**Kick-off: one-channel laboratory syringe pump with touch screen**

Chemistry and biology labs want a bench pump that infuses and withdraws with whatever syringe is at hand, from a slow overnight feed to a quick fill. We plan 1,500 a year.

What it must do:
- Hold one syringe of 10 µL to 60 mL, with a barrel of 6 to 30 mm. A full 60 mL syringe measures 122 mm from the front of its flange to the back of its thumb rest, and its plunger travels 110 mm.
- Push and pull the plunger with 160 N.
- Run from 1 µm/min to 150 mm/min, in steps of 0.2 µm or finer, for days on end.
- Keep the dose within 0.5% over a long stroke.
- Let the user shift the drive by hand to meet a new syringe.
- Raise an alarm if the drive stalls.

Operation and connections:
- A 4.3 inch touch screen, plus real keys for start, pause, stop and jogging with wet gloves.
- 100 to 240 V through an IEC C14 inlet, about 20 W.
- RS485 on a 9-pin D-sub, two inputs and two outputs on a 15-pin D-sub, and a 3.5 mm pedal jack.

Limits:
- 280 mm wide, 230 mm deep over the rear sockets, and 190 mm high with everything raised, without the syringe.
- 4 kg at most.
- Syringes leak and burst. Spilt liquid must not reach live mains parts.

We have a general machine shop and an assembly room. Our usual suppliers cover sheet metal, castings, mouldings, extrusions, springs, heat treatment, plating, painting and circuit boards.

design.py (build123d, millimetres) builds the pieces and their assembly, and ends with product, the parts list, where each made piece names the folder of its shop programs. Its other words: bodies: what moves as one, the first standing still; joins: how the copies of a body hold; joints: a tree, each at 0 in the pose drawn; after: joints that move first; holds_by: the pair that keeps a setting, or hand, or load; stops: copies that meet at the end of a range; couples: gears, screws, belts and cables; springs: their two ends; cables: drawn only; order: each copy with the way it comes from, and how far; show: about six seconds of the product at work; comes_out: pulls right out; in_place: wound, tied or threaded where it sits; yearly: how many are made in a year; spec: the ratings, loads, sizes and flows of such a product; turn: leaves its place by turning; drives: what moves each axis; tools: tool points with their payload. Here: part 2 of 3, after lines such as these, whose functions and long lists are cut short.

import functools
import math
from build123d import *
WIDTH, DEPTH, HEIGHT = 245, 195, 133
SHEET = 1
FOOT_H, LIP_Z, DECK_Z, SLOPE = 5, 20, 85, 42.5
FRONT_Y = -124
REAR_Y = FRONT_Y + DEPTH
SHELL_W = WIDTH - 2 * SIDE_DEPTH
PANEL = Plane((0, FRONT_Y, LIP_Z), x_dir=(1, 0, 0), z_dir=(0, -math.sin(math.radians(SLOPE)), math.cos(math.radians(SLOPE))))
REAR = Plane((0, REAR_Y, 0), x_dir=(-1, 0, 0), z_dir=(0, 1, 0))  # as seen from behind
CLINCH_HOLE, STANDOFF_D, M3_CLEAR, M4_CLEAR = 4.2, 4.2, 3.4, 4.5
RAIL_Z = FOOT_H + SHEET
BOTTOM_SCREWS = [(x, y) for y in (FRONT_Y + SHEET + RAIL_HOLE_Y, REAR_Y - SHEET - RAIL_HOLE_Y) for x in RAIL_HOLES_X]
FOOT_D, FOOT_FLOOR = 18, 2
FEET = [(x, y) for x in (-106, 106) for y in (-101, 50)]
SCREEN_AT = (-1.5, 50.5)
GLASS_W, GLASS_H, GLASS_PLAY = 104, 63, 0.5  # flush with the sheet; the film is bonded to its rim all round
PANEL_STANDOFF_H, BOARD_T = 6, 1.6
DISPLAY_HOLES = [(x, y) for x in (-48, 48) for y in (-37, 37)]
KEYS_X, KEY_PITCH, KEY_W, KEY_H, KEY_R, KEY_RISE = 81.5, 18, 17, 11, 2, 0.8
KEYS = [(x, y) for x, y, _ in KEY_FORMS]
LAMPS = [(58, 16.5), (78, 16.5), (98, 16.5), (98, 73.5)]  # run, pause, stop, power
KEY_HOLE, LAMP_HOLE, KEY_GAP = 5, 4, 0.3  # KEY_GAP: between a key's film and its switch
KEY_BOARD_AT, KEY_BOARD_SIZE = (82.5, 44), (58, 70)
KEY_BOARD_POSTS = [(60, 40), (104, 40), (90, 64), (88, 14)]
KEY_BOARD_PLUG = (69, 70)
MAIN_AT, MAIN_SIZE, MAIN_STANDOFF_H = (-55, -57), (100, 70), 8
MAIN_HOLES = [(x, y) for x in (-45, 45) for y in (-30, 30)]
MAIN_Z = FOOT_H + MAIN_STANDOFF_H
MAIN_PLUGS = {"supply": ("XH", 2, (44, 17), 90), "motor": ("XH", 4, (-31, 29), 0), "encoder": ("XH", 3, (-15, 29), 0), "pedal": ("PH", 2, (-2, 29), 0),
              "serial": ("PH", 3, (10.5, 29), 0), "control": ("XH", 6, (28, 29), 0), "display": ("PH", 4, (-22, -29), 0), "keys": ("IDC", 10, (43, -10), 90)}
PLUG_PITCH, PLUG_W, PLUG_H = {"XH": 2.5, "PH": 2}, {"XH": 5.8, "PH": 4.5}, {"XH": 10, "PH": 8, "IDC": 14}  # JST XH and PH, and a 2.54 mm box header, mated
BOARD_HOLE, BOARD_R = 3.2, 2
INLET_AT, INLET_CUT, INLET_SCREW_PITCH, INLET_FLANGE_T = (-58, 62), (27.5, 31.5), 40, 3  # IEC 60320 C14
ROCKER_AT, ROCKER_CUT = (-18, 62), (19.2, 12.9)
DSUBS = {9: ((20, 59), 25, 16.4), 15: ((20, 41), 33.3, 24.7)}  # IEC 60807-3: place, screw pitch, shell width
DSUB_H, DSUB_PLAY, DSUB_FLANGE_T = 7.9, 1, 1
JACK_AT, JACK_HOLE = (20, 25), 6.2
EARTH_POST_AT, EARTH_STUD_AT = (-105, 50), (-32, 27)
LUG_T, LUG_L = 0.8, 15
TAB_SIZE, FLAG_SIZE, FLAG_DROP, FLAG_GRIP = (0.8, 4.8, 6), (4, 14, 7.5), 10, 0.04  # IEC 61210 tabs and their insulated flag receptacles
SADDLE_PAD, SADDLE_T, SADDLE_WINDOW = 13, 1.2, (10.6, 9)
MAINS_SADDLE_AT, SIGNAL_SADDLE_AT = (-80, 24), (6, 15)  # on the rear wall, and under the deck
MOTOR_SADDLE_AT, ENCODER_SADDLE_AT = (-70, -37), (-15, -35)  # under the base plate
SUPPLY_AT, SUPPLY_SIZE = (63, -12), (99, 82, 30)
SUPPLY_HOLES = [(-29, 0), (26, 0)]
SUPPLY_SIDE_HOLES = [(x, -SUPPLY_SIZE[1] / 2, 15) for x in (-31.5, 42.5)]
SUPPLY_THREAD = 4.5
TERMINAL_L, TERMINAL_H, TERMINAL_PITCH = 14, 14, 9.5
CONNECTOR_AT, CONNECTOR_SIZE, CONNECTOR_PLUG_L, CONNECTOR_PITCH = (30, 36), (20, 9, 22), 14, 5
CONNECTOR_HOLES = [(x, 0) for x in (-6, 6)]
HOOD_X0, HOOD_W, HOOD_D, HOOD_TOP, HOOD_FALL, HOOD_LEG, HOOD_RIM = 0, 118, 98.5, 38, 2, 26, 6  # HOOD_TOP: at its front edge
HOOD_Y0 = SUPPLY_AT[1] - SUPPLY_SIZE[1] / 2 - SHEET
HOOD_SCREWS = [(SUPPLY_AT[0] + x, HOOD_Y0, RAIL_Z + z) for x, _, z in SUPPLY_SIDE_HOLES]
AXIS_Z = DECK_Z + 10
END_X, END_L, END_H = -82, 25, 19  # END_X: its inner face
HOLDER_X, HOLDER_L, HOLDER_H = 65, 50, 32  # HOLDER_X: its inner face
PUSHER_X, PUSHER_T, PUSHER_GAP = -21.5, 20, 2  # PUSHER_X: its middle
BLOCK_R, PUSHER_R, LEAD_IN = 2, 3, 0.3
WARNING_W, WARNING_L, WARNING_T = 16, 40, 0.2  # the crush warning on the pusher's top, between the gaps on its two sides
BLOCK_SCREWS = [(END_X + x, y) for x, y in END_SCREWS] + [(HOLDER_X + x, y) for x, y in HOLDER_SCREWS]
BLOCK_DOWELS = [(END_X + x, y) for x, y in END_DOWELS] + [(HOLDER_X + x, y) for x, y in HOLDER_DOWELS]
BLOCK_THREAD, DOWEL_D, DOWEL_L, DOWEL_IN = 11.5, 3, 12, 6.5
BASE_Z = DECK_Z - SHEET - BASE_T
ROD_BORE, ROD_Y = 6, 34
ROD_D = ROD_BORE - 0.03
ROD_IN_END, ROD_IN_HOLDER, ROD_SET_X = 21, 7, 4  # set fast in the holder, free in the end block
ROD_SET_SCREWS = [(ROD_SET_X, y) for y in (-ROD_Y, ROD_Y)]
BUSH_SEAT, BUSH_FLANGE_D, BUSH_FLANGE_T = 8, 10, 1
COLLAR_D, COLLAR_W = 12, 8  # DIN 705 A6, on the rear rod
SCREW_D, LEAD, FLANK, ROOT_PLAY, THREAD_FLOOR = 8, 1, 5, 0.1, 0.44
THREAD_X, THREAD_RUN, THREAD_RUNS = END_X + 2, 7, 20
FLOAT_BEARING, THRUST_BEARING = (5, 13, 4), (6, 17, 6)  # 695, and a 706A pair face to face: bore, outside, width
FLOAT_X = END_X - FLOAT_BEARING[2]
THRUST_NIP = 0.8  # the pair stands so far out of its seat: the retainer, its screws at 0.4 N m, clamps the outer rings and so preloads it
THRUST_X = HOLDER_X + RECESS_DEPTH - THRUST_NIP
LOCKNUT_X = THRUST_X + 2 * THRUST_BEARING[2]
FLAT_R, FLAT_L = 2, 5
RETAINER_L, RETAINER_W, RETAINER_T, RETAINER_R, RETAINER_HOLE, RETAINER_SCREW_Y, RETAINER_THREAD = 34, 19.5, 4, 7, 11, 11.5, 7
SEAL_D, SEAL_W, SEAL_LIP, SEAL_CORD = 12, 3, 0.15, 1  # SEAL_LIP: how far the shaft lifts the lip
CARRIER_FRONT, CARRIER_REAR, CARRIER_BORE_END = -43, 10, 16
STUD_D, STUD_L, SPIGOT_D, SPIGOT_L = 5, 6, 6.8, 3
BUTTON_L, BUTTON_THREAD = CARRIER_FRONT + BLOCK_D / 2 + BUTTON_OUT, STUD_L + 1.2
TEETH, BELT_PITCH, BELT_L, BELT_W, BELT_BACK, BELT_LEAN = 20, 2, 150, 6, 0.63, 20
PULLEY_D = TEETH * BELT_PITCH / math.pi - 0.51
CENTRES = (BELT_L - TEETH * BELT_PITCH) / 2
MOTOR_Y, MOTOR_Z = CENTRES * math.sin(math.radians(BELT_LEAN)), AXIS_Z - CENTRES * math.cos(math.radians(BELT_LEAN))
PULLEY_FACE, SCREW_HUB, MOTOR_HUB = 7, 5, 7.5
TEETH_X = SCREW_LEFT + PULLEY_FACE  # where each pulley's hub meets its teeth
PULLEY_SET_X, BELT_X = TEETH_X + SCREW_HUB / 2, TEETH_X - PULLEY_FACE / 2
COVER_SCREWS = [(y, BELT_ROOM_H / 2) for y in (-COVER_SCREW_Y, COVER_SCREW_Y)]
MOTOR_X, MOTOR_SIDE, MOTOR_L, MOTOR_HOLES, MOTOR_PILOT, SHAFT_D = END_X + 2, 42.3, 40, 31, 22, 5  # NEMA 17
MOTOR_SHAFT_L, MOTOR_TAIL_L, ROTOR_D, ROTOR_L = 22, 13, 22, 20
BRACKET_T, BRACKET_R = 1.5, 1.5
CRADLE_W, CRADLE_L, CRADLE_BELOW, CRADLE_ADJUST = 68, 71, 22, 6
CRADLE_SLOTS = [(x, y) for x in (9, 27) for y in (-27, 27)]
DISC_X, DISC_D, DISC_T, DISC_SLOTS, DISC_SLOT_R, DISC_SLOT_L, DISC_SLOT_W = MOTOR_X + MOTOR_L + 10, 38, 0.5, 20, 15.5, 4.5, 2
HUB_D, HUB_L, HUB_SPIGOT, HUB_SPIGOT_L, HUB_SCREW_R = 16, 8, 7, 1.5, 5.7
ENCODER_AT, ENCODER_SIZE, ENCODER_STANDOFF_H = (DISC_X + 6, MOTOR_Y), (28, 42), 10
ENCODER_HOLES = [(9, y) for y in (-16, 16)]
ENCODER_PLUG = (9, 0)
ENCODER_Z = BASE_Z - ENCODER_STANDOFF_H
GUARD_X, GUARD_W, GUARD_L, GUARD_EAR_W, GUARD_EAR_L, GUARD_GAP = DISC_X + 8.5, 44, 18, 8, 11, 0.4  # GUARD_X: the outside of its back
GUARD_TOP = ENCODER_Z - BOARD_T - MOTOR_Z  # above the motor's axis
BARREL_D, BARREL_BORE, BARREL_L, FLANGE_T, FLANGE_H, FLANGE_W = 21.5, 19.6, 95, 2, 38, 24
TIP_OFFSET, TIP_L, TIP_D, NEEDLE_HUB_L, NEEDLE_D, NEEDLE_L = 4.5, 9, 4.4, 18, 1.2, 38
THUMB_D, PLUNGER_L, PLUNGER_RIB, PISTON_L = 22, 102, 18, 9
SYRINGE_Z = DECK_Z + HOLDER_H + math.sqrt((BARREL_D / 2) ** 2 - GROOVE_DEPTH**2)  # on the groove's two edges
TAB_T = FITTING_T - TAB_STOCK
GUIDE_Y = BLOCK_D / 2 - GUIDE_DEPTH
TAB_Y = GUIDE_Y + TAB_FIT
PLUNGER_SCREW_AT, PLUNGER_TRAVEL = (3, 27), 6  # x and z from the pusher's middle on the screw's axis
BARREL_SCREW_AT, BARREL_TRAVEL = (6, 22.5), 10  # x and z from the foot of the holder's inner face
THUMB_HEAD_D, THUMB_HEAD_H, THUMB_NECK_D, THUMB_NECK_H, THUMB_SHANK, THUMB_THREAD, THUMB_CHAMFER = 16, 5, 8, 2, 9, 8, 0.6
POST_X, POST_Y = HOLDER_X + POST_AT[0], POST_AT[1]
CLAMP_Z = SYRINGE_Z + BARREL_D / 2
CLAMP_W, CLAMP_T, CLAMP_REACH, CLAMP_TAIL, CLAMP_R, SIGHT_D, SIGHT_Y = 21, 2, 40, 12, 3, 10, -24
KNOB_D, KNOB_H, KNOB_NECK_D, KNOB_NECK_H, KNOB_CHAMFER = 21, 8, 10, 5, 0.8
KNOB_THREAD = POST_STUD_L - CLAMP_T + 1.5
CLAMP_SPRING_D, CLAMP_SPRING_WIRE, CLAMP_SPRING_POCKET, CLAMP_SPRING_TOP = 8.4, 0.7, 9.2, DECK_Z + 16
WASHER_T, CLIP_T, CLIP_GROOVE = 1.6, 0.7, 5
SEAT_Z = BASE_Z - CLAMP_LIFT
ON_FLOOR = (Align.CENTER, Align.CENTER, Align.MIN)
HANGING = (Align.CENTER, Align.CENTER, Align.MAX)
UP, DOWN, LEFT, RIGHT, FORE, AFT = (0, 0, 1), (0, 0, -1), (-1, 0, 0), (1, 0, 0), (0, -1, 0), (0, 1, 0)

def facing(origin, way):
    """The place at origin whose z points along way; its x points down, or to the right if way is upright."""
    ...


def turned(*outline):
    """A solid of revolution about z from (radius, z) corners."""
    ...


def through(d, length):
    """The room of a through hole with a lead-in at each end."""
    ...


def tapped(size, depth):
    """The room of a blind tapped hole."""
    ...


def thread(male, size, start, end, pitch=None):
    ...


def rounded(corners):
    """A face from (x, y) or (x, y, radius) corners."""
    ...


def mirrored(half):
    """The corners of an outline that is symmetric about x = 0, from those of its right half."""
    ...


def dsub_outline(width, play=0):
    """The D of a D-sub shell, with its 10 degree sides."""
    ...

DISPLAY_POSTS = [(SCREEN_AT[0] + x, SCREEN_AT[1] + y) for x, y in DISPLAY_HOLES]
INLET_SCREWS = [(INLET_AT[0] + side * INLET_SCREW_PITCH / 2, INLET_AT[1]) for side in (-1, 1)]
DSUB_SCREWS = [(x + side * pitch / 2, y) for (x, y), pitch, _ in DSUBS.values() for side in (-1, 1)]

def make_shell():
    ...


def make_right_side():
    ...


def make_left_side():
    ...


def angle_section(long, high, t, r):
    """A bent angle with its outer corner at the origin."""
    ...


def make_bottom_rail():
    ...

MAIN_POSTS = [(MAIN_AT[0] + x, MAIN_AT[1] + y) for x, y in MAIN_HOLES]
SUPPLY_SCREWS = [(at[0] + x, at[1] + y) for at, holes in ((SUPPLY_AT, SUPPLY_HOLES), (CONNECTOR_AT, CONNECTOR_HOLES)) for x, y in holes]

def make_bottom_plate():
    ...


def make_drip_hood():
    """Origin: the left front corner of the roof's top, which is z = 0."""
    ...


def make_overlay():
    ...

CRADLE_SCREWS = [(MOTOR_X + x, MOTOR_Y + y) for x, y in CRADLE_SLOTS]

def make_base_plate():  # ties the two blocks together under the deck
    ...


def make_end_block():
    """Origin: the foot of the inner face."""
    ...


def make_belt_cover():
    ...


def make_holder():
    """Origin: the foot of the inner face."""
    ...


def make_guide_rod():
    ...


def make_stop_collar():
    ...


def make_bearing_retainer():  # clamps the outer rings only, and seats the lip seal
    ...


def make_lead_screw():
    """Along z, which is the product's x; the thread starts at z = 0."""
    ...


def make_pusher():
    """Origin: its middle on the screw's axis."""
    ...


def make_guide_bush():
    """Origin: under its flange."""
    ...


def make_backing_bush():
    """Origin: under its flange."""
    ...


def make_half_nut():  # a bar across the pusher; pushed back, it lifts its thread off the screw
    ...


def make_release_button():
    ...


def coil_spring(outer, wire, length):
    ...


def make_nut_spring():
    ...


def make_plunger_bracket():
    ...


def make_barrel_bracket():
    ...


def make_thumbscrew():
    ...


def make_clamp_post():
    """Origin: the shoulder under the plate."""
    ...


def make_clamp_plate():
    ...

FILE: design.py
def make_clamp_knob():
    with BuildPart() as knob:
        with Locations((0, 0, KNOB_NECK_H)):
            Cylinder(KNOB_D / 2, KNOB_H, align=ON_FLOOR)
        chamfer(knob.edges().filter_by(GeomType.CIRCLE), KNOB_CHAMFER)
        Cylinder(KNOB_NECK_D / 2, KNOB_NECK_H, align=ON_FLOOR)
        with Locations(facing((0, 0, 0), DOWN)):
            add(tapped(4, KNOB_THREAD), mode=Mode.SUBTRACT)
    return knob.part


def make_clamp_spring():
    return coil_spring(CLAMP_SPRING_D, CLAMP_SPRING_WIRE, CLAMP_SPRING_TOP - SEAT_Z)


# ---------------------------------------------------------------- motor bracket and encoder

ENCODER_POSTS = [(ENCODER_AT[0] + x, ENCODER_AT[1] + y) for x, y in ENCODER_HOLES]
CRADLE_DROP = BASE_Z - MOTOR_Z


def cradle_web():
    """The web under the base plate, in (x, y) from the motor's face and axis."""
    with BuildSketch() as web:
        add(rounded([(BRACKET_R, -CRADLE_W / 2), (CRADLE_L, -CRADLE_W / 2, 4), (CRADLE_L, CRADLE_W / 2, 4), (BRACKET_R, CRADLE_W / 2)]))
        with Locations(*CRADLE_SLOTS):
            SlotCenterToCenter(CRADLE_ADJUST, M3_CLEAR, rotation=90, mode=Mode.SUBTRACT)
        with Locations(*[(x - MOTOR_X, y - MOTOR_Y) for x, y in ENCODER_POSTS]):
            Circle(STANDOFF_D / 2, mode=Mode.SUBTRACT)
    return web.sketch


def cradle_leg():
    """The leg that takes the NEMA 17 face, in (y, z) from the motor's axis."""
    top = CRADLE_DROP - BRACKET_T - BRACKET_R
    with BuildSketch() as leg:
        add(rounded(mirrored([(CRADLE_BELOW, -CRADLE_BELOW, 4), (CRADLE_W / 2, top - 8, 4), (CRADLE_W / 2, top)])))
        Circle(MOTOR_PILOT / 2 + 0.15, mode=Mode.SUBTRACT)
        with GridLocations(MOTOR_HOLES, MOTOR_HOLES, 2, 2):
            Circle(M3_CLEAR / 2, mode=Mode.SUBTRACT)
    return leg.sketch


def make_motor_bracket():
    corner = BRACKET_T + BRACKET_R + 1
    with BuildPart() as bracket:
        with BuildSketch(Plane((-BRACKET_T, 0, CRADLE_DROP), x_dir=RIGHT, z_dir=AFT)):
            add(angle_section(corner, corner, BRACKET_T, BRACKET_R))
        extrude(amount=CRADLE_W / 2, both=True)
        for plane, face in ((Plane.XY.offset(CRADLE_DROP), cradle_web()), (Plane.YZ, cradle_leg())):
            with BuildSketch(plane):
                add(face)
            extrude(amount=-BRACKET_T)
    return bracket.part


def make_encoder_disc():
    with BuildPart() as disc:
        with BuildSketch():
            Circle(DISC_D / 2)
            Circle(HUB_SPIGOT / 2 + 0.1, mode=Mode.SUBTRACT)
            with GridLocations(0, 2 * HUB_SCREW_R, 1, 2):
                Circle(1.15, mode=Mode.SUBTRACT)
            with PolarLocations(DISC_SLOT_R, DISC_SLOTS):
                SlotOverall(DISC_SLOT_L, DISC_SLOT_W, mode=Mode.SUBTRACT)
        extrude(amount=DISC_T)
    return disc.part


GUARD_HOLES = [(x - GUARD_X, y - MOTOR_Y) for x, y in ENCODER_POSTS]


def make_disc_guard():
    """Origin: the outside of its back, on the motor's axis."""
    half, bend = GUARD_W / 2, 2 * SHEET
    flat, top = half - bend, GUARD_TOP - bend
    with BuildPart() as guard:
        with BuildSketch(Plane.YZ):
            add(rounded(mirrored([(flat, -flat), (flat, top)])))
        extrude(amount=-SHEET)
        # Two walls and the floor reach toward the motor; past their bends the walls close the corners
        for plane, length in ((Plane((0, half, -flat), x_dir=LEFT, z_dir=UP), flat + top), (Plane((0, flat, -half), x_dir=LEFT, z_dir=FORE) * Rot(180, 0, 0), -2 * flat)):
            with BuildSketch(plane):
                add(angle_section(GUARD_L, 2 * bend, SHEET, SHEET))
            extrude(amount=length)
        with BuildSketch(Plane.XZ.offset(-half)):
            with Locations((-GUARD_L, SHEET + GUARD_GAP - half)):
                Rectangle(GUARD_L - bend - SHEET, GUARD_TOP + half - SHEET - 2 * GUARD_GAP, align=Align.MIN)
        extrude(amount=SHEET)
        # The ears
        with BuildSketch(Plane((-SHEET, flat, GUARD_TOP), x_dir=RIGHT, z_dir=AFT)):
            add(angle_section(SHEET + GUARD_EAR_L, 2 * bend, SHEET, SHEET))
        extrude(amount=-GUARD_EAR_W)
        mirror(about=Plane.XZ)
        with Locations(*[(*at, GUARD_TOP) for at in GUARD_HOLES]):
            Hole(M3_CLEAR / 2, SHEET)
    return guard.part


def make_encoder_hub():
    """Origin: the face that takes the disc."""
    with BuildPart() as hub:
        Cylinder(HUB_D / 2, HUB_L, align=HANGING)
        Cylinder(HUB_SPIGOT / 2, HUB_SPIGOT_L, align=ON_FLOOR)
        chamfer([e for e in hub.edges().filter_by(GeomType.CIRCLE) if e.radius == HUB_D / 2], LEAD_IN)
        with Locations((0, 0, HUB_SPIGOT_L)):
            add(through(SHAFT_D, HUB_L + HUB_SPIGOT_L), mode=Mode.SUBTRACT)
        with GridLocations(0, 2 * HUB_SCREW_R, 1, 2):
            Hole(1)
        with Locations(facing((0, 0, -HUB_L / 2), RIGHT)):
            Cylinder(1.5, HUB_D, align=ON_FLOOR, mode=Mode.SUBTRACT)
    return hub.part


# ---------------------------------------------------------------- circuit boards

KEY_BOARD_HOLES = [(x - KEY_BOARD_AT[0], y - KEY_BOARD_AT[1]) for x, y in KEY_BOARD_POSTS]


def bare_board(size, holes):
    with BuildPart() as board:
        with BuildSketch():
            RectangleRounded(*size, BOARD_R)
            with Locations(*holes):
                Circle(BOARD_HOLE / 2, mode=Mode.SUBTRACT)
        extrude(amount=BOARD_T)
    return board.part


def make_main_board():
    return bare_board(MAIN_SIZE, MAIN_HOLES)


def make_key_board():
    return bare_board(KEY_BOARD_SIZE, KEY_BOARD_HOLES)


def make_encoder_board():
    return bare_board(ENCODER_SIZE, ENCODER_HOLES)


# ---------------------------------------------------------------- standard parts


def hexagon(across_flats):
    with BuildSketch() as face:
        RegularPolygon(across_flats / 2, 6, major_radius=False)
    return face.sketch


def shank(size, length):
    return [(0, -length), (0.38 * size, -length), (size / 2, 0.12 * size - length), (size / 2, 0)]


def make_cap_screw(size, length):  # ISO 4762
    head, key = {3: (5.5, 2.5), 4: (7, 3)}[size]
    with BuildPart() as screw:
        add(turned(*shank(size, length), (head / 2, 0), (head / 2, 0.9 * size), (head / 2 - 0.1 * size, size), (0, size)))
        with BuildSketch(Plane.XY.offset(size)):
            add(hexagon(key))
        extrude(amount=-0.55 * size, mode=Mode.SUBTRACT)
    return screw.part


def make_pan_screw(size, length):  # ISO 7045
    head, high = {2: (4, 1.6), 3: (5.6, 2.4)}[size]
    with BuildPart() as screw:
        add(turned(*shank(size, length), (head / 2, 0), (head / 2, high), (0, high)))
        fillet(screw.edges().group_by(Axis.Z)[-1], high / 2)
        with Locations((0, 0, high)):
            for turn in (0, 90):
                Box(0.5 * head, 0.12 * head, 1.2 * high, rotation=(0, 0, turn), mode=Mode.SUBTRACT)
    return screw.part


def make_set_screw(size, length):  # ISO 4026
    with BuildPart() as screw:
        add(turned(*shank(size, length), (0, 0)))
        extrude(hexagon(size / 2), -0.39 * length, mode=Mode.SUBTRACT)
    return screw.part


def make_nut(size, across_flats, high, collar=0):
    r, corner = across_flats / 2, across_flats / math.sqrt(3)
    with BuildPart() as nut:
        extrude(hexagon(across_flats), high)
        add(turned((0, 0), (r, 0), (corner + 0.1, 0.12 * size), (corner + 0.1, high - 0.12 * size), (r, high), (0, high)), mode=Mode.INTERSECT)
        if collar:
            add(turned((0, high), (r - 0.25, high), (r - 0.8, high + collar), (0, high + collar)))
        Hole(size / 2)
    return nut.part


def make_ring(inner, outer, high):
    """A washer, a standoff or a bearing's ring, on z = 0."""
    with BuildPart() as ring:
        Cylinder(outer / 2, high, align=ON_FLOOR)
        Hole(inner / 2)
    return ring.part


def make_bearing(inner, outer, wide):
    split = inner + 0.32 * (outer - inner)
    return make_ring(inner, split, wide), make_ring(split + 0.1, outer, wide)


def make_shaft_seal():
    """Its lip points to z = 0, against the spill."""
    lip, r = SCREW_D / 2 - SEAL_LIP, SEAL_D / 2
    with BuildPart() as seal:
        add(turned((r, 0), (r, SEAL_W), (lip + 0.6, SEAL_W), (lip, 1), (lip, 0.5), (lip + 0.5, 0.5), (r - 0.9, SEAL_W - 0.8), (r - 0.7, SEAL_W - 0.8), (r - 0.7, 0)))
    return seal.part


def make_o_ring(inner, cord):
    with BuildPart() as ring:
        Torus((inner + cord) / 2, cord / 2)
    return ring.part


def make_clinch_nut():
    with BuildPart() as nut:
        add(turned((1.5, -0.9), (CLINCH_HOLE / 2, -0.9), (CLINCH_HOLE / 2, 0), (3.15, 0), (3.15, 1.5), (1.5, 1.5)))
    return nut.part


def make_pin(d, length):
    """A dowel or a clinch stud, on z = 0."""
    with BuildPart() as pin:
        Cylinder(d / 2, length, align=ON_FLOOR)
        chamfer(pin.edges().filter_by(GeomType.CIRCLE), 0.1 * d)
    return pin.part


def make_e_clip():  # DIN 6799 5
    with BuildPart() as clip:
        with BuildSketch():
            Circle(5.5)
            Circle(CLIP_GROOVE / 2, mode=Mode.SUBTRACT)
            Polygon((0, -2.05), (2, -2.05), (6, -3), (6, 3), (2, 2.05), (0, 2.05), align=None, mode=Mode.SUBTRACT)
        extrude(amount=CLIP_T)
    return clip.part


# ---------------------------------------------------------------- bought units


def make_motor_stator():
    """NEMA 17; its face is z = 0 and it lies along +z."""
    with BuildPart() as motor:
        for start, length, corner in ((0, 9, 4), (9, MOTOR_L - 19, 6), (MOTOR_L - 10, 10, 4)):
            with BuildSketch(Plane.XY.offset(start)) as section:
                Rectangle(MOTOR_SIDE, MOTOR_SIDE)
                chamfer(section.vertices(), corner)
            extrude(amount=length)
        Cylinder(MOTOR_PILOT / 2, 2, align=HANGING)
        with Locations((0, -MOTOR_SIDE / 2, MOTOR_L - 5)):  # JST PH socket with its plug
            Box(16, 9, 6, align=(Align.CENTER, Align.MAX, Align.CENTER))
        Hole(SHAFT_D / 2 + 0.05)
        with Locations((0, 0, MOTOR_L / 2)):
            Cylinder(ROTOR_D / 2 + 0.2, ROTOR_L + 1, mode=Mode.SUBTRACT)
        with GridLocations(MOTOR_HOLES, MOTOR_HOLES, 2, 2):
            Cylinder(1.5, 5.5, align=ON_FLOOR, mode=Mode.SUBTRACT)
    return motor.part


def make_motor_rotor():
    with BuildPart() as rotor:
        with Locations((0, 0, -MOTOR_SHAFT_L)):
            add(make_pin(SHAFT_D, MOTOR_SHAFT_L + MOTOR_L + MOTOR_TAIL_L))
        with Locations((0, 0, MOTOR_L / 2)):
            Cylinder(ROTOR_D / 2, ROTOR_L)
        with Locations((FLAT_R, 0, -3 - MOTOR_SHAFT_L / 2), (FLAT_R, 0, MOTOR_L + 2 + MOTOR_SHAFT_L / 2)):
            Box(SHAFT_D, SHAFT_D, MOTOR_SHAFT_L, align=(Align.MIN, Align.CENTER, Align.CENTER), mode=Mode.SUBTRACT)
    return rotor.part


def make_pulley(hub, flange_d=0):
    """GT2; the hub stands on z = 0, the teeth lie toward -z."""
    with BuildPart() as pulley:
        with BuildSketch():
            Circle(PULLEY_D / 2)
            with PolarLocations(PULLEY_D / 2, TEETH):
                SlotOverall(1.5, 1.11, mode=Mode.SUBTRACT)
        extrude(amount=-PULLEY_FACE)
        Cylinder((flange_d or PULLEY_D) / 2, hub, align=ON_FLOOR)
        if flange_d:
            with Locations((0, 0, -PULLEY_FACE)):
                Cylinder(flange_d / 2, 1.5, align=HANGING)
        Hole(SHAFT_D / 2)
        with Locations(facing((0, 0, hub / 2), RIGHT)):
            Cylinder(1.5, PULLEY_D, align=ON_FLOOR, mode=Mode.SUBTRACT)
    return pulley.part


def make_belt():
    """Its back, round the screw's pulley at the origin and the motor's along +x."""
    with BuildPart() as belt:
        with BuildSketch():
            with Locations((CENTRES / 2, 0)):
                SlotCenterToCenter(CENTRES, PULLEY_D + 2 * BELT_BACK)
                SlotCenterToCenter(CENTRES, PULLEY_D, mode=Mode.SUBTRACT)
        extrude(amount=BELT_W / 2, both=True)
    return belt.part


def make_light_barrier():  # ITR9608
    with BuildPart() as barrier:
        Box(13, 6, 11, align=ON_FLOOR)
        with Locations((0, 0, 2.8)):
            Box(5, 6, 11, align=ON_FLOOR, mode=Mode.SUBTRACT)
    return barrier.part


DISPLAY_PLUG, DISPLAY_PLUG_H = (-40, 10), 10


def make_display():
    """4.3 inch serial touch module; the glass is z = 0."""
    back = -PANEL_STANDOFF_H - BOARD_T
    with BuildPart() as display:
        with Locations((0, 0, back)):
            add(bare_board((107, 82), DISPLAY_HOLES))
        with Locations((0, 0, -PANEL_STANDOFF_H)):
            Box(105.5, 67.2, PANEL_STANDOFF_H - SHEET - 0.5, align=ON_FLOOR)
            Box(GLASS_W, GLASS_H, PANEL_STANDOFF_H, align=ON_FLOOR)
        for at, size in (((5, 0), (16, 16, 1.6)), ((30, 8), (10, 22, 1.2)), ((-15, -18), (8, 8, 3)), (DISPLAY_PLUG, (5.8, 12.4, DISPLAY_PLUG_H))):
            with Locations((*at, back)):
                Box(*size, align=HANGING)
    return display.part


def make_tact_switch():
    with BuildPart() as switch:
        Box(6, 6, 3.5, align=ON_FLOOR)
        Cylinder(1.75, PANEL_STANDOFF_H + KEY_RISE - KEY_GAP, align=ON_FLOOR)
    return switch.part


def make_lamp():
    """A 3 mm LED on its spacer."""
    with BuildPart() as lamp:
        Cylinder(1.5, PANEL_STANDOFF_H - KEY_GAP, align=ON_FLOOR)
        fillet(lamp.edges().group_by(Axis.Z)[-1], 1.4)
        Cylinder(1.9, 2.8, align=ON_FLOOR)
    return lamp.part


def make_plug(series, ways):
    """A keyed JST header with its plug in it."""
    length, wide, high = (ways + 1) * PLUG_PITCH[series], PLUG_W[series], PLUG_H[series]
    with BuildPart() as plug:
        Box(length, wide, 0.7 * high, align=ON_FLOOR)
        Box(length - 1.8, wide - 1.6, high, align=ON_FLOOR)
        with Locations((0, 0.4 - wide / 2, 0.4 * high)), GridLocations(length - 4, 0, 2, 1):
            Box(1, 1, high, align=ON_FLOOR, mode=Mode.SUBTRACT)
    return plug.part


def make_ribbon_plug():
    """A keyed 2 x 5 box header with its socket in it."""
    with BuildPart() as plug:
        Box(20.4, 8.9, 9, align=ON_FLOOR)
        Box(17.3, 6, PLUG_H["IDC"], align=ON_FLOOR)
        with Locations((0, -3.9, 3)):
            Box(4.5, 1.2, 6, align=ON_FLOOR, mode=Mode.SUBTRACT)
    return plug.part


def make_power_supply():
    length, wide, high = SUPPLY_SIZE
    with BuildPart() as supply:
        Box(length, wide, high, align=ON_FLOOR)
        with Locations((-length / 2, 0, 5)):
            Box(TERMINAL_L, wide - 3, high, align=(Align.MIN, Align.CENTER, Align.MIN), mode=Mode.SUBTRACT)
        with Locations(((TERMINAL_L - length) / 2, 0, 0)):
            Box(TERMINAL_L - 2, 5 * TERMINAL_PITCH, TERMINAL_H - 2, align=ON_FLOOR)
            with GridLocations(0, TERMINAL_PITCH, 1, 6):
                Box(TERMINAL_L - 2, 1.2, TERMINAL_H + 4, align=ON_FLOOR)
            with GridLocations(0, TERMINAL_PITCH, 1, 5):
                Cylinder(3, TERMINAL_H, align=ON_FLOOR)
        with Locations((TERMINAL_L / 2, 0, high)), GridLocations(8, 24, 9, 3):
            Box(3.5, 19, 1.6, mode=Mode.SUBTRACT)
        with Locations(*[Pos(*at) for at in SUPPLY_HOLES], *[facing(at, AFT) for at in SUPPLY_SIDE_HOLES]):
            Cylinder(1.5, SUPPLY_THREAD, align=ON_FLOOR, mode=Mode.SUBTRACT)
    return supply.part


def make_mains_connector():
    """A keyed three-way socket that stands on z = 0, with its plug in it toward +x; the latch looks to the rear, where the hood is open."""
    length, wide, high = CONNECTOR_SIZE
    with BuildPart() as connector:
        Box(length, wide, high, align=ON_FLOOR)
        with Locations((length / 2, 0, high / 2)):
            Box(CONNECTOR_PLUG_L, wide - 2, 3 * CONNECTOR_PITCH + 2, align=(Align.MIN, Align.CENTER, Align.CENTER))
        with Locations((length / 2, wide / 2 - 1, high / 2)):
            Box(CONNECTOR_PLUG_L, 3, 4, align=(Align.CENTER, Align.MIN, Align.CENTER))
        with Locations(*CONNECTOR_HOLES):
            Cylinder(1.5, SUPPLY_THREAD, align=ON_FLOOR, mode=Mode.SUBTRACT)
    return connector.part


def make_tab_terminal():
    """An insulated flag receptacle; the tip of its tab is the origin, and its wire leaves along -y."""
    with BuildPart() as terminal:
        with Locations((0, -FLAG_DROP, TAB_SIZE[2] - 0.5)):
            Box(*FLAG_SIZE, align=(Align.CENTER, Align.MIN, Align.MAX))
        fillet(terminal.edges().filter_by(Axis.Y), 1)
        Box(TAB_SIZE[0] - FLAG_GRIP, *TAB_SIZE[1:], align=ON_FLOOR, mode=Mode.SUBTRACT)
    return terminal.part


INLET_TABS, INLET_TAB_END = {"L": (7, -7), "N": (-7, -7), "E": (0, -3)}, 23


def make_inlet():
    """IEC 60320 C14 with a fuse drawer; the wall's outside is z = 0."""
    w, h = INLET_CUT[0] - 0.5, INLET_CUT[1] - 0.5
    with BuildPart() as inlet:
        with BuildSketch():
            add(rounded(mirrored([(15, -17, 3), (27, 0, 5), (15, 17, 3)])))
            with GridLocations(INLET_SCREW_PITCH, 0, 2, 1):
                Circle(M3_CLEAR / 2, mode=Mode.SUBTRACT)
        extrude(amount=INLET_FLANGE_T)
        with BuildSketch():
            RectangleRounded(w, h, 2)
        extrude(amount=TAB_SIZE[2] - INLET_TAB_END)
        with BuildSketch(Plane((0, -5, INLET_FLANGE_T))):
            add(rounded(mirrored([(7, -8.2), (12.2, -3), (12.2, 8.2, 2)])))
            with Locations((-7, 2), (7, 2), (0, -2)):
                Rectangle(2, 4, mode=Mode.SUBTRACT)
        extrude(amount=-16, mode=Mode.SUBTRACT)
        with BuildSketch(Plane((0, 10, INLET_FLANGE_T))):
            Rectangle(24, 9)
            Rectangle(23, 8, mode=Mode.SUBTRACT)
        extrude(amount=-1, mode=Mode.SUBTRACT)
        with Locations(*[(*at, -INLET_TAB_END) for at in INLET_TABS.values()]):
            Box(*TAB_SIZE, align=ON_FLOOR)
    return inlet.part


ROCKER_TABS, ROCKER_TAB_END = {"in": (-3.5, 0), "out": (3.5, 0)}, 17


def make_rocker():
    with BuildPart() as rocker:
        Box(21, 15, 2, align=ON_FLOOR)
        Box(19, 12.7, ROCKER_TAB_END - TAB_SIZE[2], align=HANGING)
        with Locations(*[(*at, -ROCKER_TAB_END) for at in ROCKER_TABS.values()]):
            Box(*TAB_SIZE, align=ON_FLOOR)
        with BuildSketch(Plane.XZ):
            Polygon((-8.3, 2), (8.3, 2), (8.3, 5.1), (0, 3.2), (-8.3, 3.1), align=None)
        extrude(amount=5, both=True)
    return rocker.part


DSUB_BACK = 9


def make_dsub(ways):
    """A female solder-cup D-sub with two M3 nuts; the front of its flange is z = 0."""
    _, pitch, width = DSUBS[ways]
    with BuildPart() as socket:
        with BuildSketch():
            RectangleRounded(pitch + 5.8, 12.5, 1)
        extrude(amount=-DSUB_FLANGE_T)
        extrude(dsub_outline(width), 6)
        extrude(dsub_outline(width, 1), -5)
        with GridLocations(pitch, 0, 2, 1):
            Cylinder(2.5, 5, align=HANGING)
            Hole(1.5)
        for row, count in ((1.42, ways // 2 + 1), (-1.42, ways // 2)):
            with Locations((0, row)), GridLocations(2.77, 0, count, 1):
                Cylinder(0.7, DSUB_BACK, align=HANGING)
            with Locations((0, row, 2)), GridLocations(2.77, 0, count, 1):
                Cylinder(0.55, 4, align=ON_FLOOR, mode=Mode.SUBTRACT)
    return socket.part


def make_jack_screw():
    with BuildPart() as screw:
        extrude(hexagon(4.75), 4.8)
        add(turned(*shank(3, 6), (0, 0)))
        with Locations((0, 0, 4.8)):
            Hole(1.4, 3.8)
    return screw.part


JACK_BACK = 16


def make_pedal_jack():
    """3.5 mm panel jack; its shoulder is z = 0."""
    with BuildPart() as jack:
        Cylinder(3, 5, align=ON_FLOOR)
        Cylinder(4.5, JACK_BACK - 4, align=HANGING)
        with GridLocations(3, 0, 2, 1):
            Box(0.5, 2, JACK_BACK, align=HANGING)
        with Locations((0, 0, 5)):
            Hole(1.8, 14)
    return jack.part


def make_earth_post():
    with BuildPart() as post:
        add(turned(*shank(4, 9), (6, 0), (6, 1.5), (3, 1.5), (3, 2.5), (5.5, 2.5), (5, 7), (2, 7), (2, 3), (0, 3)))
    return post.part


def make_ring_lug():
    """An M4 crimp lug with a toothed eye; its wire leaves along +x."""
    with BuildPart() as lug:
        with BuildSketch():
            Circle(4)
            Rectangle(LUG_L, 4, align=(Align.MIN, Align.CENTER))
            Circle(2.15, mode=Mode.SUBTRACT)
        extrude(amount=LUG_T)
        with Locations(facing((LUG_L, 0, 1.9), RIGHT)):
            Cylinder(1.8, 7, align=HANGING)
    return lug.part


def make_cable_saddle():
    """Cables pass along y."""
    wide, high = SADDLE_WINDOW
    with BuildPart() as saddle:
        Box(SADDLE_PAD, SADDLE_PAD, SADDLE_T, align=ON_FLOOR)
        Box(SADDLE_PAD, 4, high + 2 * SADDLE_T, align=ON_FLOOR)
        with Locations((0, 0, SADDLE_T)):
            Box(wide, 4, high, align=ON_FLOOR, mode=Mode.SUBTRACT)
    return saddle.part


def make_crush_label():
    with BuildPart() as label:
        with BuildSketch():
            RectangleRounded(WARNING_W, WARNING_L, 1)
        extrude(amount=WARNING_T)
    return label.part


def make_foot():
    with BuildPart() as foot:
        add(turned((1.7, 0), (FOOT_D / 2, 0), (FOOT_D / 2 - 1.5, -FOOT_H), (3.5, -FOOT_H), (3.5, -FOOT_FLOOR), (1.7, -FOOT_FLOOR)))
    return foot.part


# ---------------------------------------------------------------- the syringe, along z with its tip toward -x


def make_barrel():
    """Origin: the rear of its flange."""
    with BuildPart() as barrel:
        with BuildSketch():
            SlotOverall(FLANGE_H, FLANGE_W)
        extrude(amount=FLANGE_T)
        Cylinder(BARREL_D / 2, BARREL_L + 1.5, align=ON_FLOOR)
        fillet(barrel.edges().group_by(Axis.Z)[-1], 1.2)
        with Locations((-TIP_OFFSET, 0, BARREL_L + 1.5)):
            Cone(TIP_D / 2, TIP_D / 2 - 0.03 * TIP_L, TIP_L, align=ON_FLOOR)
            Hole(1)
        Cylinder(BARREL_BORE / 2, BARREL_L, align=ON_FLOOR, mode=Mode.SUBTRACT)
    return barrel.part


def make_plunger():
    with BuildPart() as plunger:
        Cylinder(THUMB_D / 2, FLANGE_T, align=ON_FLOOR)
        for turn in (0, 90):
            Box(PLUNGER_RIB, 1.4, PLUNGER_L, rotation=(0, 0, turn), align=ON_FLOOR)
        with Locations((0, 0, PLUNGER_L), (0, 0, PLUNGER_L - 5)):
            Cylinder(PLUNGER_RIB / 2 + 0.3, 1.2, align=HANGING)
        add(turned((0, PLUNGER_L), (4, PLUNGER_L), (4, PLUNGER_L + 3), (6, PLUNGER_L + 3), (5, PLUNGER_L + 5), (0, PLUNGER_L + 5)))
    return plunger.part


def make_piston():
    r = BARREL_BORE / 2
    with BuildPart() as piston:
        add(turned((4, 0), (r, 0), (r, 2), (r - 0.8, 3), (r - 0.8, PISTON_L - 3), (r, PISTON_L - 2), (r, PISTON_L), (0, PISTON_L + 0.5), (0, 5), (5, 5), (6, 3), (4, 3)))
    return piston.part


def make_needle_hub():
    """Origin: its mouth, 2 along the Luer tip."""
    mouth, seat = TIP_D / 2 - 0.06, TIP_L - 1
    with BuildPart() as hub:
        add(turned((mouth, 0), (3.6, 0), (3.6, 1), (2.9, 1), (2.7, 9), (2.2, 10), (2, NEEDLE_HUB_L), (NEEDLE_D / 2, NEEDLE_HUB_L), (NEEDLE_D / 2, seat), (mouth - 0.03 * seat, seat)))
    return hub.part

def make_needle():
    """Origin: where it leaves its hub."""
    with BuildPart() as needle:
        with Locations((0, 0, -8)):
            add(make_ring(0.85, NEEDLE_D, NEEDLE_L + 8))
        split(bisect_by=Plane((0, 0, NEEDLE_L - 2), z_dir=(1, 0, 0.3)), keep=Keep.BOTTOM)
    return needle.part


# ---------------------------------------------------------------- places


def on_axis(x, y=0, z=AXIS_Z):
    return facing((x, y, z), RIGHT)


def on_panel(at, out=0, inward=False):
    return PANEL.location * Pos(*at, out) * Rot(180 * inward, 0, 0)


def on_rear(at, out=0, inward=False):
    return REAR.location * Pos(*at, out) * Rot(180 * inward, 0, 0)


def under(at, z):
    return facing((*at, z), DOWN)


def on_main(plug):
    *_, (x, y), turn = MAIN_PLUGS[plug]
    return Location((MAIN_AT[0] + x, MAIN_AT[1] + y, MAIN_Z + BOARD_T), turn)


BOARD_BACK = -PANEL_STANDOFF_H - BOARD_T
ENCODER_FACE = under(ENCODER_AT, ENCODER_Z - BOARD_T)
PUSHER_FACE = PUSHER_X + PUSHER_T / 2
COLLAR_X = HOLDER_X - COLLAR_W / 2
THUMBSCREWS = [(x, side * (TAB_Y + TAB_T), z) for x, z in ((PUSHER_X + PLUNGER_SCREW_AT[0], AXIS_Z + PLUNGER_SCREW_AT[1]), (HOLDER_X + BARREL_SCREW_AT[0], DECK_Z + BARREL_SCREW_AT[1]))
               for side in (-1, 1)]
TIP_X = HOLDER_X - FLANGE_T + BARREL_L + 1.5
MOTOR_SOCKET = facing((MOTOR_X + MOTOR_L - 5, MOTOR_Y - MOTOR_SIDE / 2 - 9, MOTOR_Z), FORE)
BONDED_SCREW = BLOCK_SCREWS[-1]
STUD_LUGS = [on_rear(EARTH_STUD_AT, -SHEET, True) * Rot(0, 0, 200), on_rear(EARTH_STUD_AT, -SHEET - LUG_T - 3.2, True) * Rot(0, 0, 180)]
POST_LUG = on_rear(EARTH_POST_AT, -SHEET, True) * Rot(0, 0, -90)
BASE_LUG = under(BONDED_SCREW, BASE_Z) * Rot(0, 0, -90)
MAINS_TABS = {name: on_rear(at, -end) * Pos(*tab) for at, tabs, end in ((INLET_AT, INLET_TABS, INLET_TAB_END), (ROCKER_AT, ROCKER_TABS, ROCKER_TAB_END)) for name, tab in tabs.items()}
SADDLES = [on_rear(MAINS_SADDLE_AT, -SHEET, True) * Rot(0, 0, 90), under(SIGNAL_SADDLE_AT, DECK_Z - SHEET), under(MOTOR_SADDLE_AT, BASE_Z), under(ENCODER_SADDLE_AT, BASE_Z)]
HUB_SCREWS = [(PULLEY_SET_X, 0, AXIS_Z), (TEETH_X + MOTOR_HUB / 2, MOTOR_Y, MOTOR_Z), (DISC_X - HUB_L / 2, MOTOR_Y, MOTOR_Z)]

if __name__ == "__main__":
    pan_m3x6, cap_m3x6, clinch_nut, nut_m4, ring_lug = make_pan_screw(3, 6), make_cap_screw(3, 6), make_clinch_nut(), make_nut(4, 7, 3.2), make_ring_lug()
    rail, rod, bush, thumbscrew, cap_m4x16 = make_bottom_rail(), make_guide_rod(), make_guide_bush(), make_thumbscrew(), make_cap_screw(4, 16)
    float_inner, float_outer = make_bearing(*FLOAT_BEARING)
    thrust_inner, thrust_outer = make_bearing(*THRUST_BEARING)
    plugs = {plug: make_ribbon_plug() if series == "IDC" else make_plug(series, ways) for plug, (series, ways, *_) in MAIN_PLUGS.items()}
    assembly = Compound(children=[
        Location() * make_shell(),  # Shell-1
        Plane.YZ.offset(SHELL_W / 2).location * make_right_side(),  # Right side-1
        Plane((-SHELL_W / 2, 0, 0), x_dir=FORE, z_dir=LEFT).location * make_left_side(),  # Left side-1
        Location((0, FRONT_Y + SHEET, RAIL_Z)) * rail,  # Bottom rail-1
        Location((0, REAR_Y - SHEET, RAIL_Z), 180) * rail,  # Bottom rail-2
        *[Location((*at, RAIL_Z + SHEET)) * clinch_nut for at in BOTTOM_SCREWS],  # Rail nut
        *[on_rear(at, -SHEET, True) * clinch_nut for at in INLET_SCREWS],  # Inlet nut
        *[on_panel(at, 0, True) * make_ring(3, STANDOFF_D, PANEL_STANDOFF_H) for at in DISPLAY_POSTS + KEY_BOARD_POSTS],  # Panel standoff
        on_rear(EARTH_STUD_AT, 0, True) * make_pin(4, 12),  # Earth stud-1
        PANEL.location * make_overlay(),  # Overlay-1
        on_panel(SCREEN_AT) * make_display(),  # Display-1
        on_panel(KEY_BOARD_AT, BOARD_BACK) * make_key_board(),  # Key board-1
        *[on_panel(at, -PANEL_STANDOFF_H) * make_tact_switch() for at in KEYS],  # Key switch
        *[on_panel(at, -PANEL_STANDOFF_H) * make_lamp() for at in LAMPS],  # Lamp
        on_panel(KEY_BOARD_PLUG, BOARD_BACK, True) * plugs["keys"],  # Key board plug-1
        *[on_panel(at, BOARD_BACK, True) * pan_m3x6 for at in DISPLAY_POSTS + KEY_BOARD_POSTS],  # Panel screw
        on_rear(INLET_AT) * make_inlet(),  # Mains inlet-1
        *[on_rear(at, INLET_FLANGE_T) * make_pan_screw(3, 8) for at in INLET_SCREWS],  # Inlet screw
        on_rear(ROCKER_AT) * make_rocker(),  # Mains switch-1
        *[place * make_tab_terminal() for place in MAINS_TABS.values()],  # Tab terminal
        on_rear(DSUBS[9][0], -SHEET) * make_dsub(9),  # Serial socket-1
        on_rear(DSUBS[15][0], -SHEET) * make_dsub(15),  # Control socket-1
        *[on_rear(at) * make_jack_screw() for at in DSUB_SCREWS],  # Jack screw
        on_rear(JACK_AT, -SHEET) * make_pedal_jack(),  # Pedal jack-1
        on_rear(JACK_AT) * make_nut(6, 8, 2),  # Jack nut-1
        on_rear(EARTH_POST_AT) * make_earth_post(),  # Earth post-1
        *[place * ring_lug for place in (*STUD_LUGS, POST_LUG, BASE_LUG)],  # Earth lug
        *[place * Pos(0, 0, LUG_T) * nut_m4 for place in (*STUD_LUGS, POST_LUG)],  # Earth nut
        *[place * make_cable_saddle() for place in SADDLES],  # Cable saddle
        Location((0, 0, BASE_Z)) * make_base_plate(),  # Base plate-1
        Location((END_X, 0, DECK_Z)) * make_end_block(),  # End block-1
        Plane((END_X - END_L, 0, DECK_Z), x_dir=AFT, z_dir=RIGHT).location * make_belt_cover(),  # Belt cover-1
        *[facing((END_X - END_L, y, DECK_Z + z), LEFT) * pan_m3x6 for y, z in COVER_SCREWS],  # Cover screw
        Location((HOLDER_X, 0, DECK_Z)) * make_holder(),  # Holder-1
        *[under(at, DECK_Z + DOWEL_IN) * make_pin(DOWEL_D, DOWEL_L) for at in BLOCK_DOWELS],  # Dowel
        *[under(at, BASE_Z - LUG_T * (at == BONDED_SCREW)) * cap_m4x16 for at in BLOCK_SCREWS],  # Block screw
        *[on_axis(END_X - ROD_IN_END, y) * rod for y in (-ROD_Y, ROD_Y)],  # Guide rod
        *[under((HOLDER_X + x, y), AXIS_Z - ROD_D / 2 - 6) * make_set_screw(4, 6) for x, y in ROD_SET_SCREWS],  # Rod set screw
        on_axis(COLLAR_X, ROD_Y) * Rot(0, 0, -90) * make_stop_collar(),  # Stop collar-1
        facing((COLLAR_X, ROD_Y + ROD_D / 2 + 4, AXIS_Z), AFT) * make_set_screw(4, 4),  # Collar screw-1
        on_axis(THREAD_X) * make_lead_screw(),  # Lead screw-1
        on_axis(FLOAT_X) * float_inner,  # Floating bearing inner-1
        on_axis(FLOAT_X) * float_outer,  # Floating bearing outer-1
        *[on_axis(THRUST_X + k * THRUST_BEARING[2]) * thrust_inner for k in range(2)],  # Thrust bearing inner
        *[on_axis(THRUST_X + k * THRUST_BEARING[2]) * thrust_outer for k in range(2)],  # Thrust bearing outer
        on_axis(LOCKNUT_X) * make_nut(5, 8, 4.7, 1.5),  # Locknut-1
        on_axis(THRUST_X - RETAINER_T) * make_bearing_retainer(),  # Bearing retainer-1
        on_axis(THRUST_X - RETAINER_T) * make_shaft_seal(),  # Shaft seal-1
        on_axis(THRUST_X + THRUST_NIP / 2) * make_o_ring(THRUST_BEARING[1], SEAL_CORD),  # Retainer O-ring-1
        *[facing((THRUST_X - RETAINER_T, y, AXIS_Z), LEFT) * make_cap_screw(3, 10) for y in (-RETAINER_SCREW_Y, RETAINER_SCREW_Y)],  # Retainer screw
        on_axis(TEETH_X) * make_pulley(SCREW_HUB),  # Screw pulley-1
        on_axis(TEETH_X, MOTOR_Y, MOTOR_Z) * make_pulley(MOTOR_HUB, 16),  # Motor pulley-1
        *[under(at, z - FLAT_R - 4) * make_set_screw(3, 4) for *at, z in HUB_SCREWS],  # Hub set screw
        on_axis(BELT_X) * Rot(0, 0, BELT_LEAN) * make_belt(),  # Belt-1
        Location((MOTOR_X, MOTOR_Y, MOTOR_Z)) * make_motor_bracket(),  # Motor bracket-1
        *[under(at, BASE_Z - BRACKET_T) * cap_m3x6 for at in CRADLE_SCREWS],  # Bracket screw
        on_axis(MOTOR_X, MOTOR_Y, MOTOR_Z) * make_motor_stator(),  # Motor stator-1
        on_axis(MOTOR_X, MOTOR_Y, MOTOR_Z) * make_motor_rotor(),  # Motor rotor-1
        *[facing((MOTOR_X - BRACKET_T, MOTOR_Y, MOTOR_Z), LEFT) * place * make_cap_screw(3, 5) for place in GridLocations(MOTOR_HOLES, MOTOR_HOLES, 2, 2)],  # Motor screw
        on_axis(DISC_X, MOTOR_Y, MOTOR_Z) * make_encoder_hub(),  # Encoder hub-1
        on_axis(DISC_X, MOTOR_Y, MOTOR_Z) * make_encoder_disc(),  # Encoder disc-1
        *[on_axis(DISC_X + DISC_T, MOTOR_Y + y, MOTOR_Z) * make_pan_screw(2, 5) for y in (-HUB_SCREW_R, HUB_SCREW_R)],  # Disc screw
        *[under(at, BASE_Z) * make_ring(3, STANDOFF_D, ENCODER_STANDOFF_H) for at in ENCODER_POSTS],  # Encoder standoff
        under(ENCODER_AT, ENCODER_Z) * make_encoder_board(),  # Encoder board-1
        under((DISC_X, MOTOR_Y), ENCODER_Z - BOARD_T) * make_light_barrier(),  # Light barrier-1
        ENCODER_FACE * Location(ENCODER_PLUG, 90) * plugs["encoder"],  # Encoder board plug-1
        Location((GUARD_X, MOTOR_Y, MOTOR_Z)) * make_disc_guard(),  # Disc guard-1
        *[under(at, ENCODER_Z - BOARD_T - SHEET) * pan_m3x6 for at in ENCODER_POSTS],  # Encoder screw
        Location((PUSHER_X, 0, AXIS_Z)) * make_pusher(),  # Pusher-1
        Location((PUSHER_X, 0, HEIGHT)) * make_crush_label(),  # Crush label-1
        *[on_axis(PUSHER_FACE, y) * bush for y in (-ROD_Y, ROD_Y)],  # Guide bush
        on_axis(PUSHER_FACE) * make_backing_bush(),  # Backing bush-1
        Location((PUSHER_X, 0, AXIS_Z)) * make_half_nut(),  # Half nut-1
        facing((PUSHER_X, CARRIER_FRONT, AXIS_Z), AFT) * make_release_button(),  # Release button-1
        facing((PUSHER_X, CARRIER_REAR, AXIS_Z), AFT) * make_nut_spring(),  # Nut spring-1
        Location((PUSHER_FACE + FLANGE_T, 0, AXIS_Z + PLUNGER_SCREW_AT[1]), 180) * make_plunger_bracket(),  # Plunger bracket-1
        Location((HOLDER_X - FLANGE_T, 0, DECK_Z + BARREL_SCREW_AT[1])) * make_barrel_bracket(),  # Barrel bracket-1
        *[facing(at, AFT if at[1] > 0 else FORE) * thumbscrew for at in THUMBSCREWS],  # Thumbscrew
        Location((POST_X, POST_Y, CLAMP_Z)) * make_clamp_post(),  # Clamp post-1
        Location((POST_X, POST_Y, CLAMP_Z)) * make_clamp_plate(),  # Clamp plate-1
        Location((POST_X, POST_Y, CLAMP_Z + CLAMP_T)) * make_clamp_knob(),  # Clamp knob-1
        Location((POST_X, POST_Y, SEAT_Z)) * make_clamp_spring(),  # Clamp spring-1
        Location((POST_X, POST_Y, SEAT_Z - WASHER_T)) * make_ring(6.4, 12, WASHER_T),  # Spring washer-1
        Location((POST_X, POST_Y, SEAT_Z - WASHER_T - CLIP_T)) * make_e_clip(),  # Post clip-1
        Location((0, 0, FOOT_H)) * make_bottom_plate(),  # Bottom plate-1
        *[under(at, FOOT_H) * pan_m3x6 for at in BOTTOM_SCREWS],  # Bottom screw
        *[Location((*at, RAIL_Z)) * clinch_nut for at in FEET],  # Foot nut
        *[Location((*at, FOOT_H)) * make_foot() for at in FEET],  # Foot
        *[under(at, FOOT_H - FOOT_FLOOR) * pan_m3x6 for at in FEET],  # Foot screw
        Location((*SUPPLY_AT, RAIL_Z)) * make_power_supply(),  # Power supply-1
        Location((*CONNECTOR_AT, RAIL_Z)) * make_mains_connector(),  # Mains connector-1
        *[under(at, FOOT_H) * make_pan_screw(3, 4) for at in SUPPLY_SCREWS],  # Supply screw
        Location((HOOD_X0, HOOD_Y0, HOOD_TOP), (HOOD_FALL, 0, 0)) * make_drip_hood(),  # Drip hood-1
        *[facing(at, FORE) * make_pan_screw(3, 4) for at in HOOD_SCREWS],  # Hood screw
        *[Location((*at, FOOT_H)) * make_ring(3, STANDOFF_D, MAIN_STANDOFF_H) for at in MAIN_POSTS],  # Board standoff
        Location((*MAIN_AT, MAIN_Z)) * make_main_board(),  # Main board-1
        on_main("supply") * plugs["supply"],  # Supply plug-1
        on_main("motor") * plugs["motor"],  # Motor plug-1
        on_main("encoder") * plugs["encoder"],  # Encoder plug-1
        on_main("pedal") * plugs["pedal"],  # Pedal plug-1
        on_main("serial") * plugs["serial"],  # Serial plug-1
        on_main("control") * plugs["control"],  # Control plug-1
        on_main("display") * plugs["display"],  # Display plug-1
        on_main("keys") * plugs["keys"],  # Keys plug-1
        *[Location((*at, MAIN_Z + BOARD_T)) * pan_m3x6 for at in MAIN_POSTS],  # Board screw
        on_axis(HOLDER_X - FLANGE_T, 0, SYRINGE_Z) * make_barrel(),  # Syringe barrel-1
        on_axis(PUSHER_FACE, 0, SYRINGE_Z) * make_plunger(),  # Syringe plunger-1
        on_axis(PUSHER_FACE + PLUNGER_L, 0, SYRINGE_Z) * make_piston(),  # Syringe piston-1
        on_axis(TIP_X + 2, 0, SYRINGE_Z + TIP_OFFSET) * make_needle_hub(),  # Needle hub-1
        on_axis(TIP_X + 2 + NEEDLE_HUB_L, 0, SYRINGE_Z + TIP_OFFSET) * make_needle(),  # Needle-1
    ])

# ---------------------------------------------------------------- product


def copies(piece, *numbers):
    """The names of a piece's copies: the first so many, or those from one number to another."""
    first, last = (1, *numbers)[-2:]
    return [f"{piece}-{k}" for k in range(first, last + 1)]


def made(name, material, finish, **more):
    return {name: {"folder": name.lower().replace(" ", "_"), "material": material, "finish": finish, **more}}


def standard(size, *names):
    return {name: {"bought": size} for name in names}


def unit(name, what, material, finish, grams, **more):
    return {name: {"bought": what, "material": material, "finish": finish, "grams": grams, **more}}


def put(names, way, travel, **more):
    return {"put": [names] if isinstance(names, str) else names, "from": list(way), "travel": travel, **more}


def cable(d, colour, *corners):
    """A fixed cable from corner to corner, each corner rounded to a little over three diameters."""
    points = [Vector(c) for c in corners]
    ways = [(b - a).normalized() for a, b in zip(points, points[1:])]
    run = [(points[0], ways[0])]
    for corner, before, after in zip(points[1:], ways, ways[1:]):
        back = 3.6 * d * math.tan(math.radians(before.get_angle(after)) / 2)
        run += [(corner - before * back, before), (corner + after * back, after)]
    run.append((points[-1], ways[-1]))
    return {"d": d, "finish": f"{colour} rubber", "through": [["frame", [round(v, 2) for v in at], [round(v, 3) for v in way]] for at, way in run]}


def lead(place, at, *out):
    """Points on the line that leaves a terminal along its place's z."""
    return [(place * Pos(*at, z)).position for z in out]


def main_lead(plug, up, across=0):
    """From the top of a plug on the main board straight up."""
    top = PLUG_H[MAIN_PLUGS[plug][0]]
    return lead(on_main(plug), (across, 0), top, top + up)


def terminal(k, out):
    """From the left into the supply's terminal k: 2 live, 1 neutral, 0 earth, -1 minus, -2 plus."""
    x, y, z = SUPPLY_AT[0] + (TERMINAL_L - SUPPLY_SIZE[0]) / 2 - 3, SUPPLY_AT[1] + k * TERMINAL_PITCH, RAIL_Z + TERMINAL_H - 1
    return [(x - out, y, z), (x, y, z)]


def rear_lead(at, tab, depth, out):
    """From a tab of a part in the rear wall straight into the housing."""
    return lead(on_rear(at), tab, -depth, -depth - out)


def lug_lead(place, out):
    return lead(place * facing((LUG_L, 0, 1.9), RIGHT), (0, 0), 0, out)


def tab_lead(tab, out):
    """From the receptacle on a mains tab straight down."""
    return lead(MAINS_TABS[tab] * facing((0, -FLAG_DROP, 2), FORE), (0, 0), 0, out)


def pole(k, x):
    """At x on the line of the mains connector's pole k: -1 live, 0 neutral, 1 earth."""
    return x, CONNECTOR_AT[1], RAIL_Z + CONNECTOR_SIZE[2] / 2 + k * CONNECTOR_PITCH


def mains_core(k, x):
    """At x on the line on which the core of pole k passes the saddle on the rear wall."""
    return x, REAR_Y - (7 if k else 10), MAINS_SADDLE_AT[1] + 3 * k


def mains_loop(k):
    """From that saddle in a service loop behind the supply, at the far end from the drive; it dips under the hood and rises to the mains plug."""
    far, plug = HOOD_X0 + HOOD_W - 3, CONNECTOR_AT[0] + CONNECTOR_SIZE[0] / 2 + CONNECTOR_PLUG_L
    x, y, z = pole(k, far)
    return [mains_core(k, far), (x, y, z - 4), pole(k, plug + 10), pole(k, plug)]


def mains_tail(k):
    """From the mains socket to the supply's terminal, all under the hood."""
    end = terminal(1 - k, 10.5 + 2.5 * k)
    return [pole(k, CONNECTOR_AT[0] - CONNECTOR_SIZE[0] / 2), pole(k, end[0][0]), *end]


def signal_run(across, front):
    """Through the saddle under the deck."""
    return [(SIGNAL_SADDLE_AT[0] + across, y, DECK_Z - 8) for y in (31, front)]


def encoder_wire(k):
    """Wire k, from -1 to 1: taut from the encoder's plug past the guard to its saddle, and only then in a service loop to the main board."""
    start = lead(ENCODER_FACE, (ENCODER_PLUG[0], k * XH_PITCH), XH_H, XH_H + 7 - 2 * k)
    x, y = ENCODER_SADDLE_AT
    high, low = BASE_Z - 6 + 2 * k, 40 + 2 * k
    return [*start, (x, y + 22 + k, start[1].Z), (x, y + 10 + k, high), (x, y - 11 - 2 * k, high), (x, y - 11 - 2 * k, low), (-36, -76, low), (-74, -66, low),
            *main_lead("encoder", 14 + 2 * k, k * XH_PITCH)[::-1]]


PAINT, SATIN, STAINLESS = "#e4e4dc paint", "aluminium", "stainless steel"
MOTOR = "NEMA 17 hybrid stepper motor 1.8 degrees 1.5 A 0.4 N m, 40 long, double shaft"
THRUST_PAIR = "angular contact ball bearing 706A 6 x 17 x 6, one of a matched pair DF with light preload, greased"
SYRINGE = "syringe 20 mL, eccentric Luer tip"
IN_PANEL, OUT_OF_PANEL = tuple(-PANEL.z_dir), tuple(PANEL.z_dir)
THUMB_JOINTS = ["front plunger screw", "rear plunger screw", "front barrel screw", "rear barrel screw"]
XH_PITCH, XH_H = PLUG_PITCH["XH"], PLUG_H["XH"]
MAIN_PLUG_COPIES = [f"{plug.capitalize()} plug-1" for plug in MAIN_PLUGS]
CLAMP_DROP = CLAMP_Z - DECK_Z - HOLDER_H
COLLAR_TRAVEL = HOLDER_X - COLLAR_W - PUSHER_FACE - BUSH_FLANGE_T

product = {
    "name": "Laboratory syringe pump with touch screen",
    "yearly": 1500,
    "pieces": {
        **made("Shell", "steel DC01", PAINT),
        **made("Right side", "steel DC01", PAINT),
        **made("Left side", "steel DC01", PAINT),
        **made("Bottom rail", "steel DC01", PAINT),
        **made("Bottom plate", "galvanised steel DX51D", "zinc steel"),
        **made("Drip hood", "aluminium 5052-H32", SATIN),
        **made("Overlay", "PET", "#3f5066 plastic"),
        **made("Base plate", "aluminium 6061-T6", SATIN),
        **made("End block", "aluminium 6061-T6", SATIN),
        **made("Belt cover", "aluminium 5052-H32", SATIN),
        **made("Holder", "aluminium 6061-T6", SATIN, threads=[
            thread(False, 4, (BARREL_SCREW_AT[0], side * GUIDE_Y, BARREL_SCREW_AT[1]), (BARREL_SCREW_AT[0], side * (GUIDE_Y - THUMB_THREAD), BARREL_SCREW_AT[1])) for side in (-1, 1)]),
        **made("Pusher", "aluminium 6061-T6", SATIN, threads=[
            thread(False, 4, (PLUNGER_SCREW_AT[0], side * GUIDE_Y, PLUNGER_SCREW_AT[1]), (PLUNGER_SCREW_AT[0], side * (GUIDE_Y - THUMB_THREAD), PLUNGER_SCREW_AT[1])) for side in (-1, 1)]),
        **made("Guide rod", "stainless steel 420", STAINLESS),
        **made("Guide bush", "phosphor bronze", "bronze"),
        **made("Backing bush", "phosphor bronze", "bronze"),
        **made("Stop collar", "stainless steel 303", STAINLESS),
        **made("Lead screw", "stainless steel 303", STAINLESS),
        **made("Bearing retainer", "stainless steel 304", STAINLESS),
        **made("Half nut", "phosphor bronze", "bronze", threads=[thread(True, STUD_D, (0, CARRIER_FRONT - STUD_L, 0), (0, CARRIER_FRONT, 0))]),
        **made("Release button", "stainless steel 303", STAINLESS, threads=[thread(False, STUD_D, (0, 0, 0), (0, 0, -BUTTON_THREAD))]),
        **made("Nut spring", "spring steel", "steel"),
        **made("Plunger bracket", "stainless steel 304", STAINLESS),
        **made("Barrel bracket", "stainless steel 304", STAINLESS),
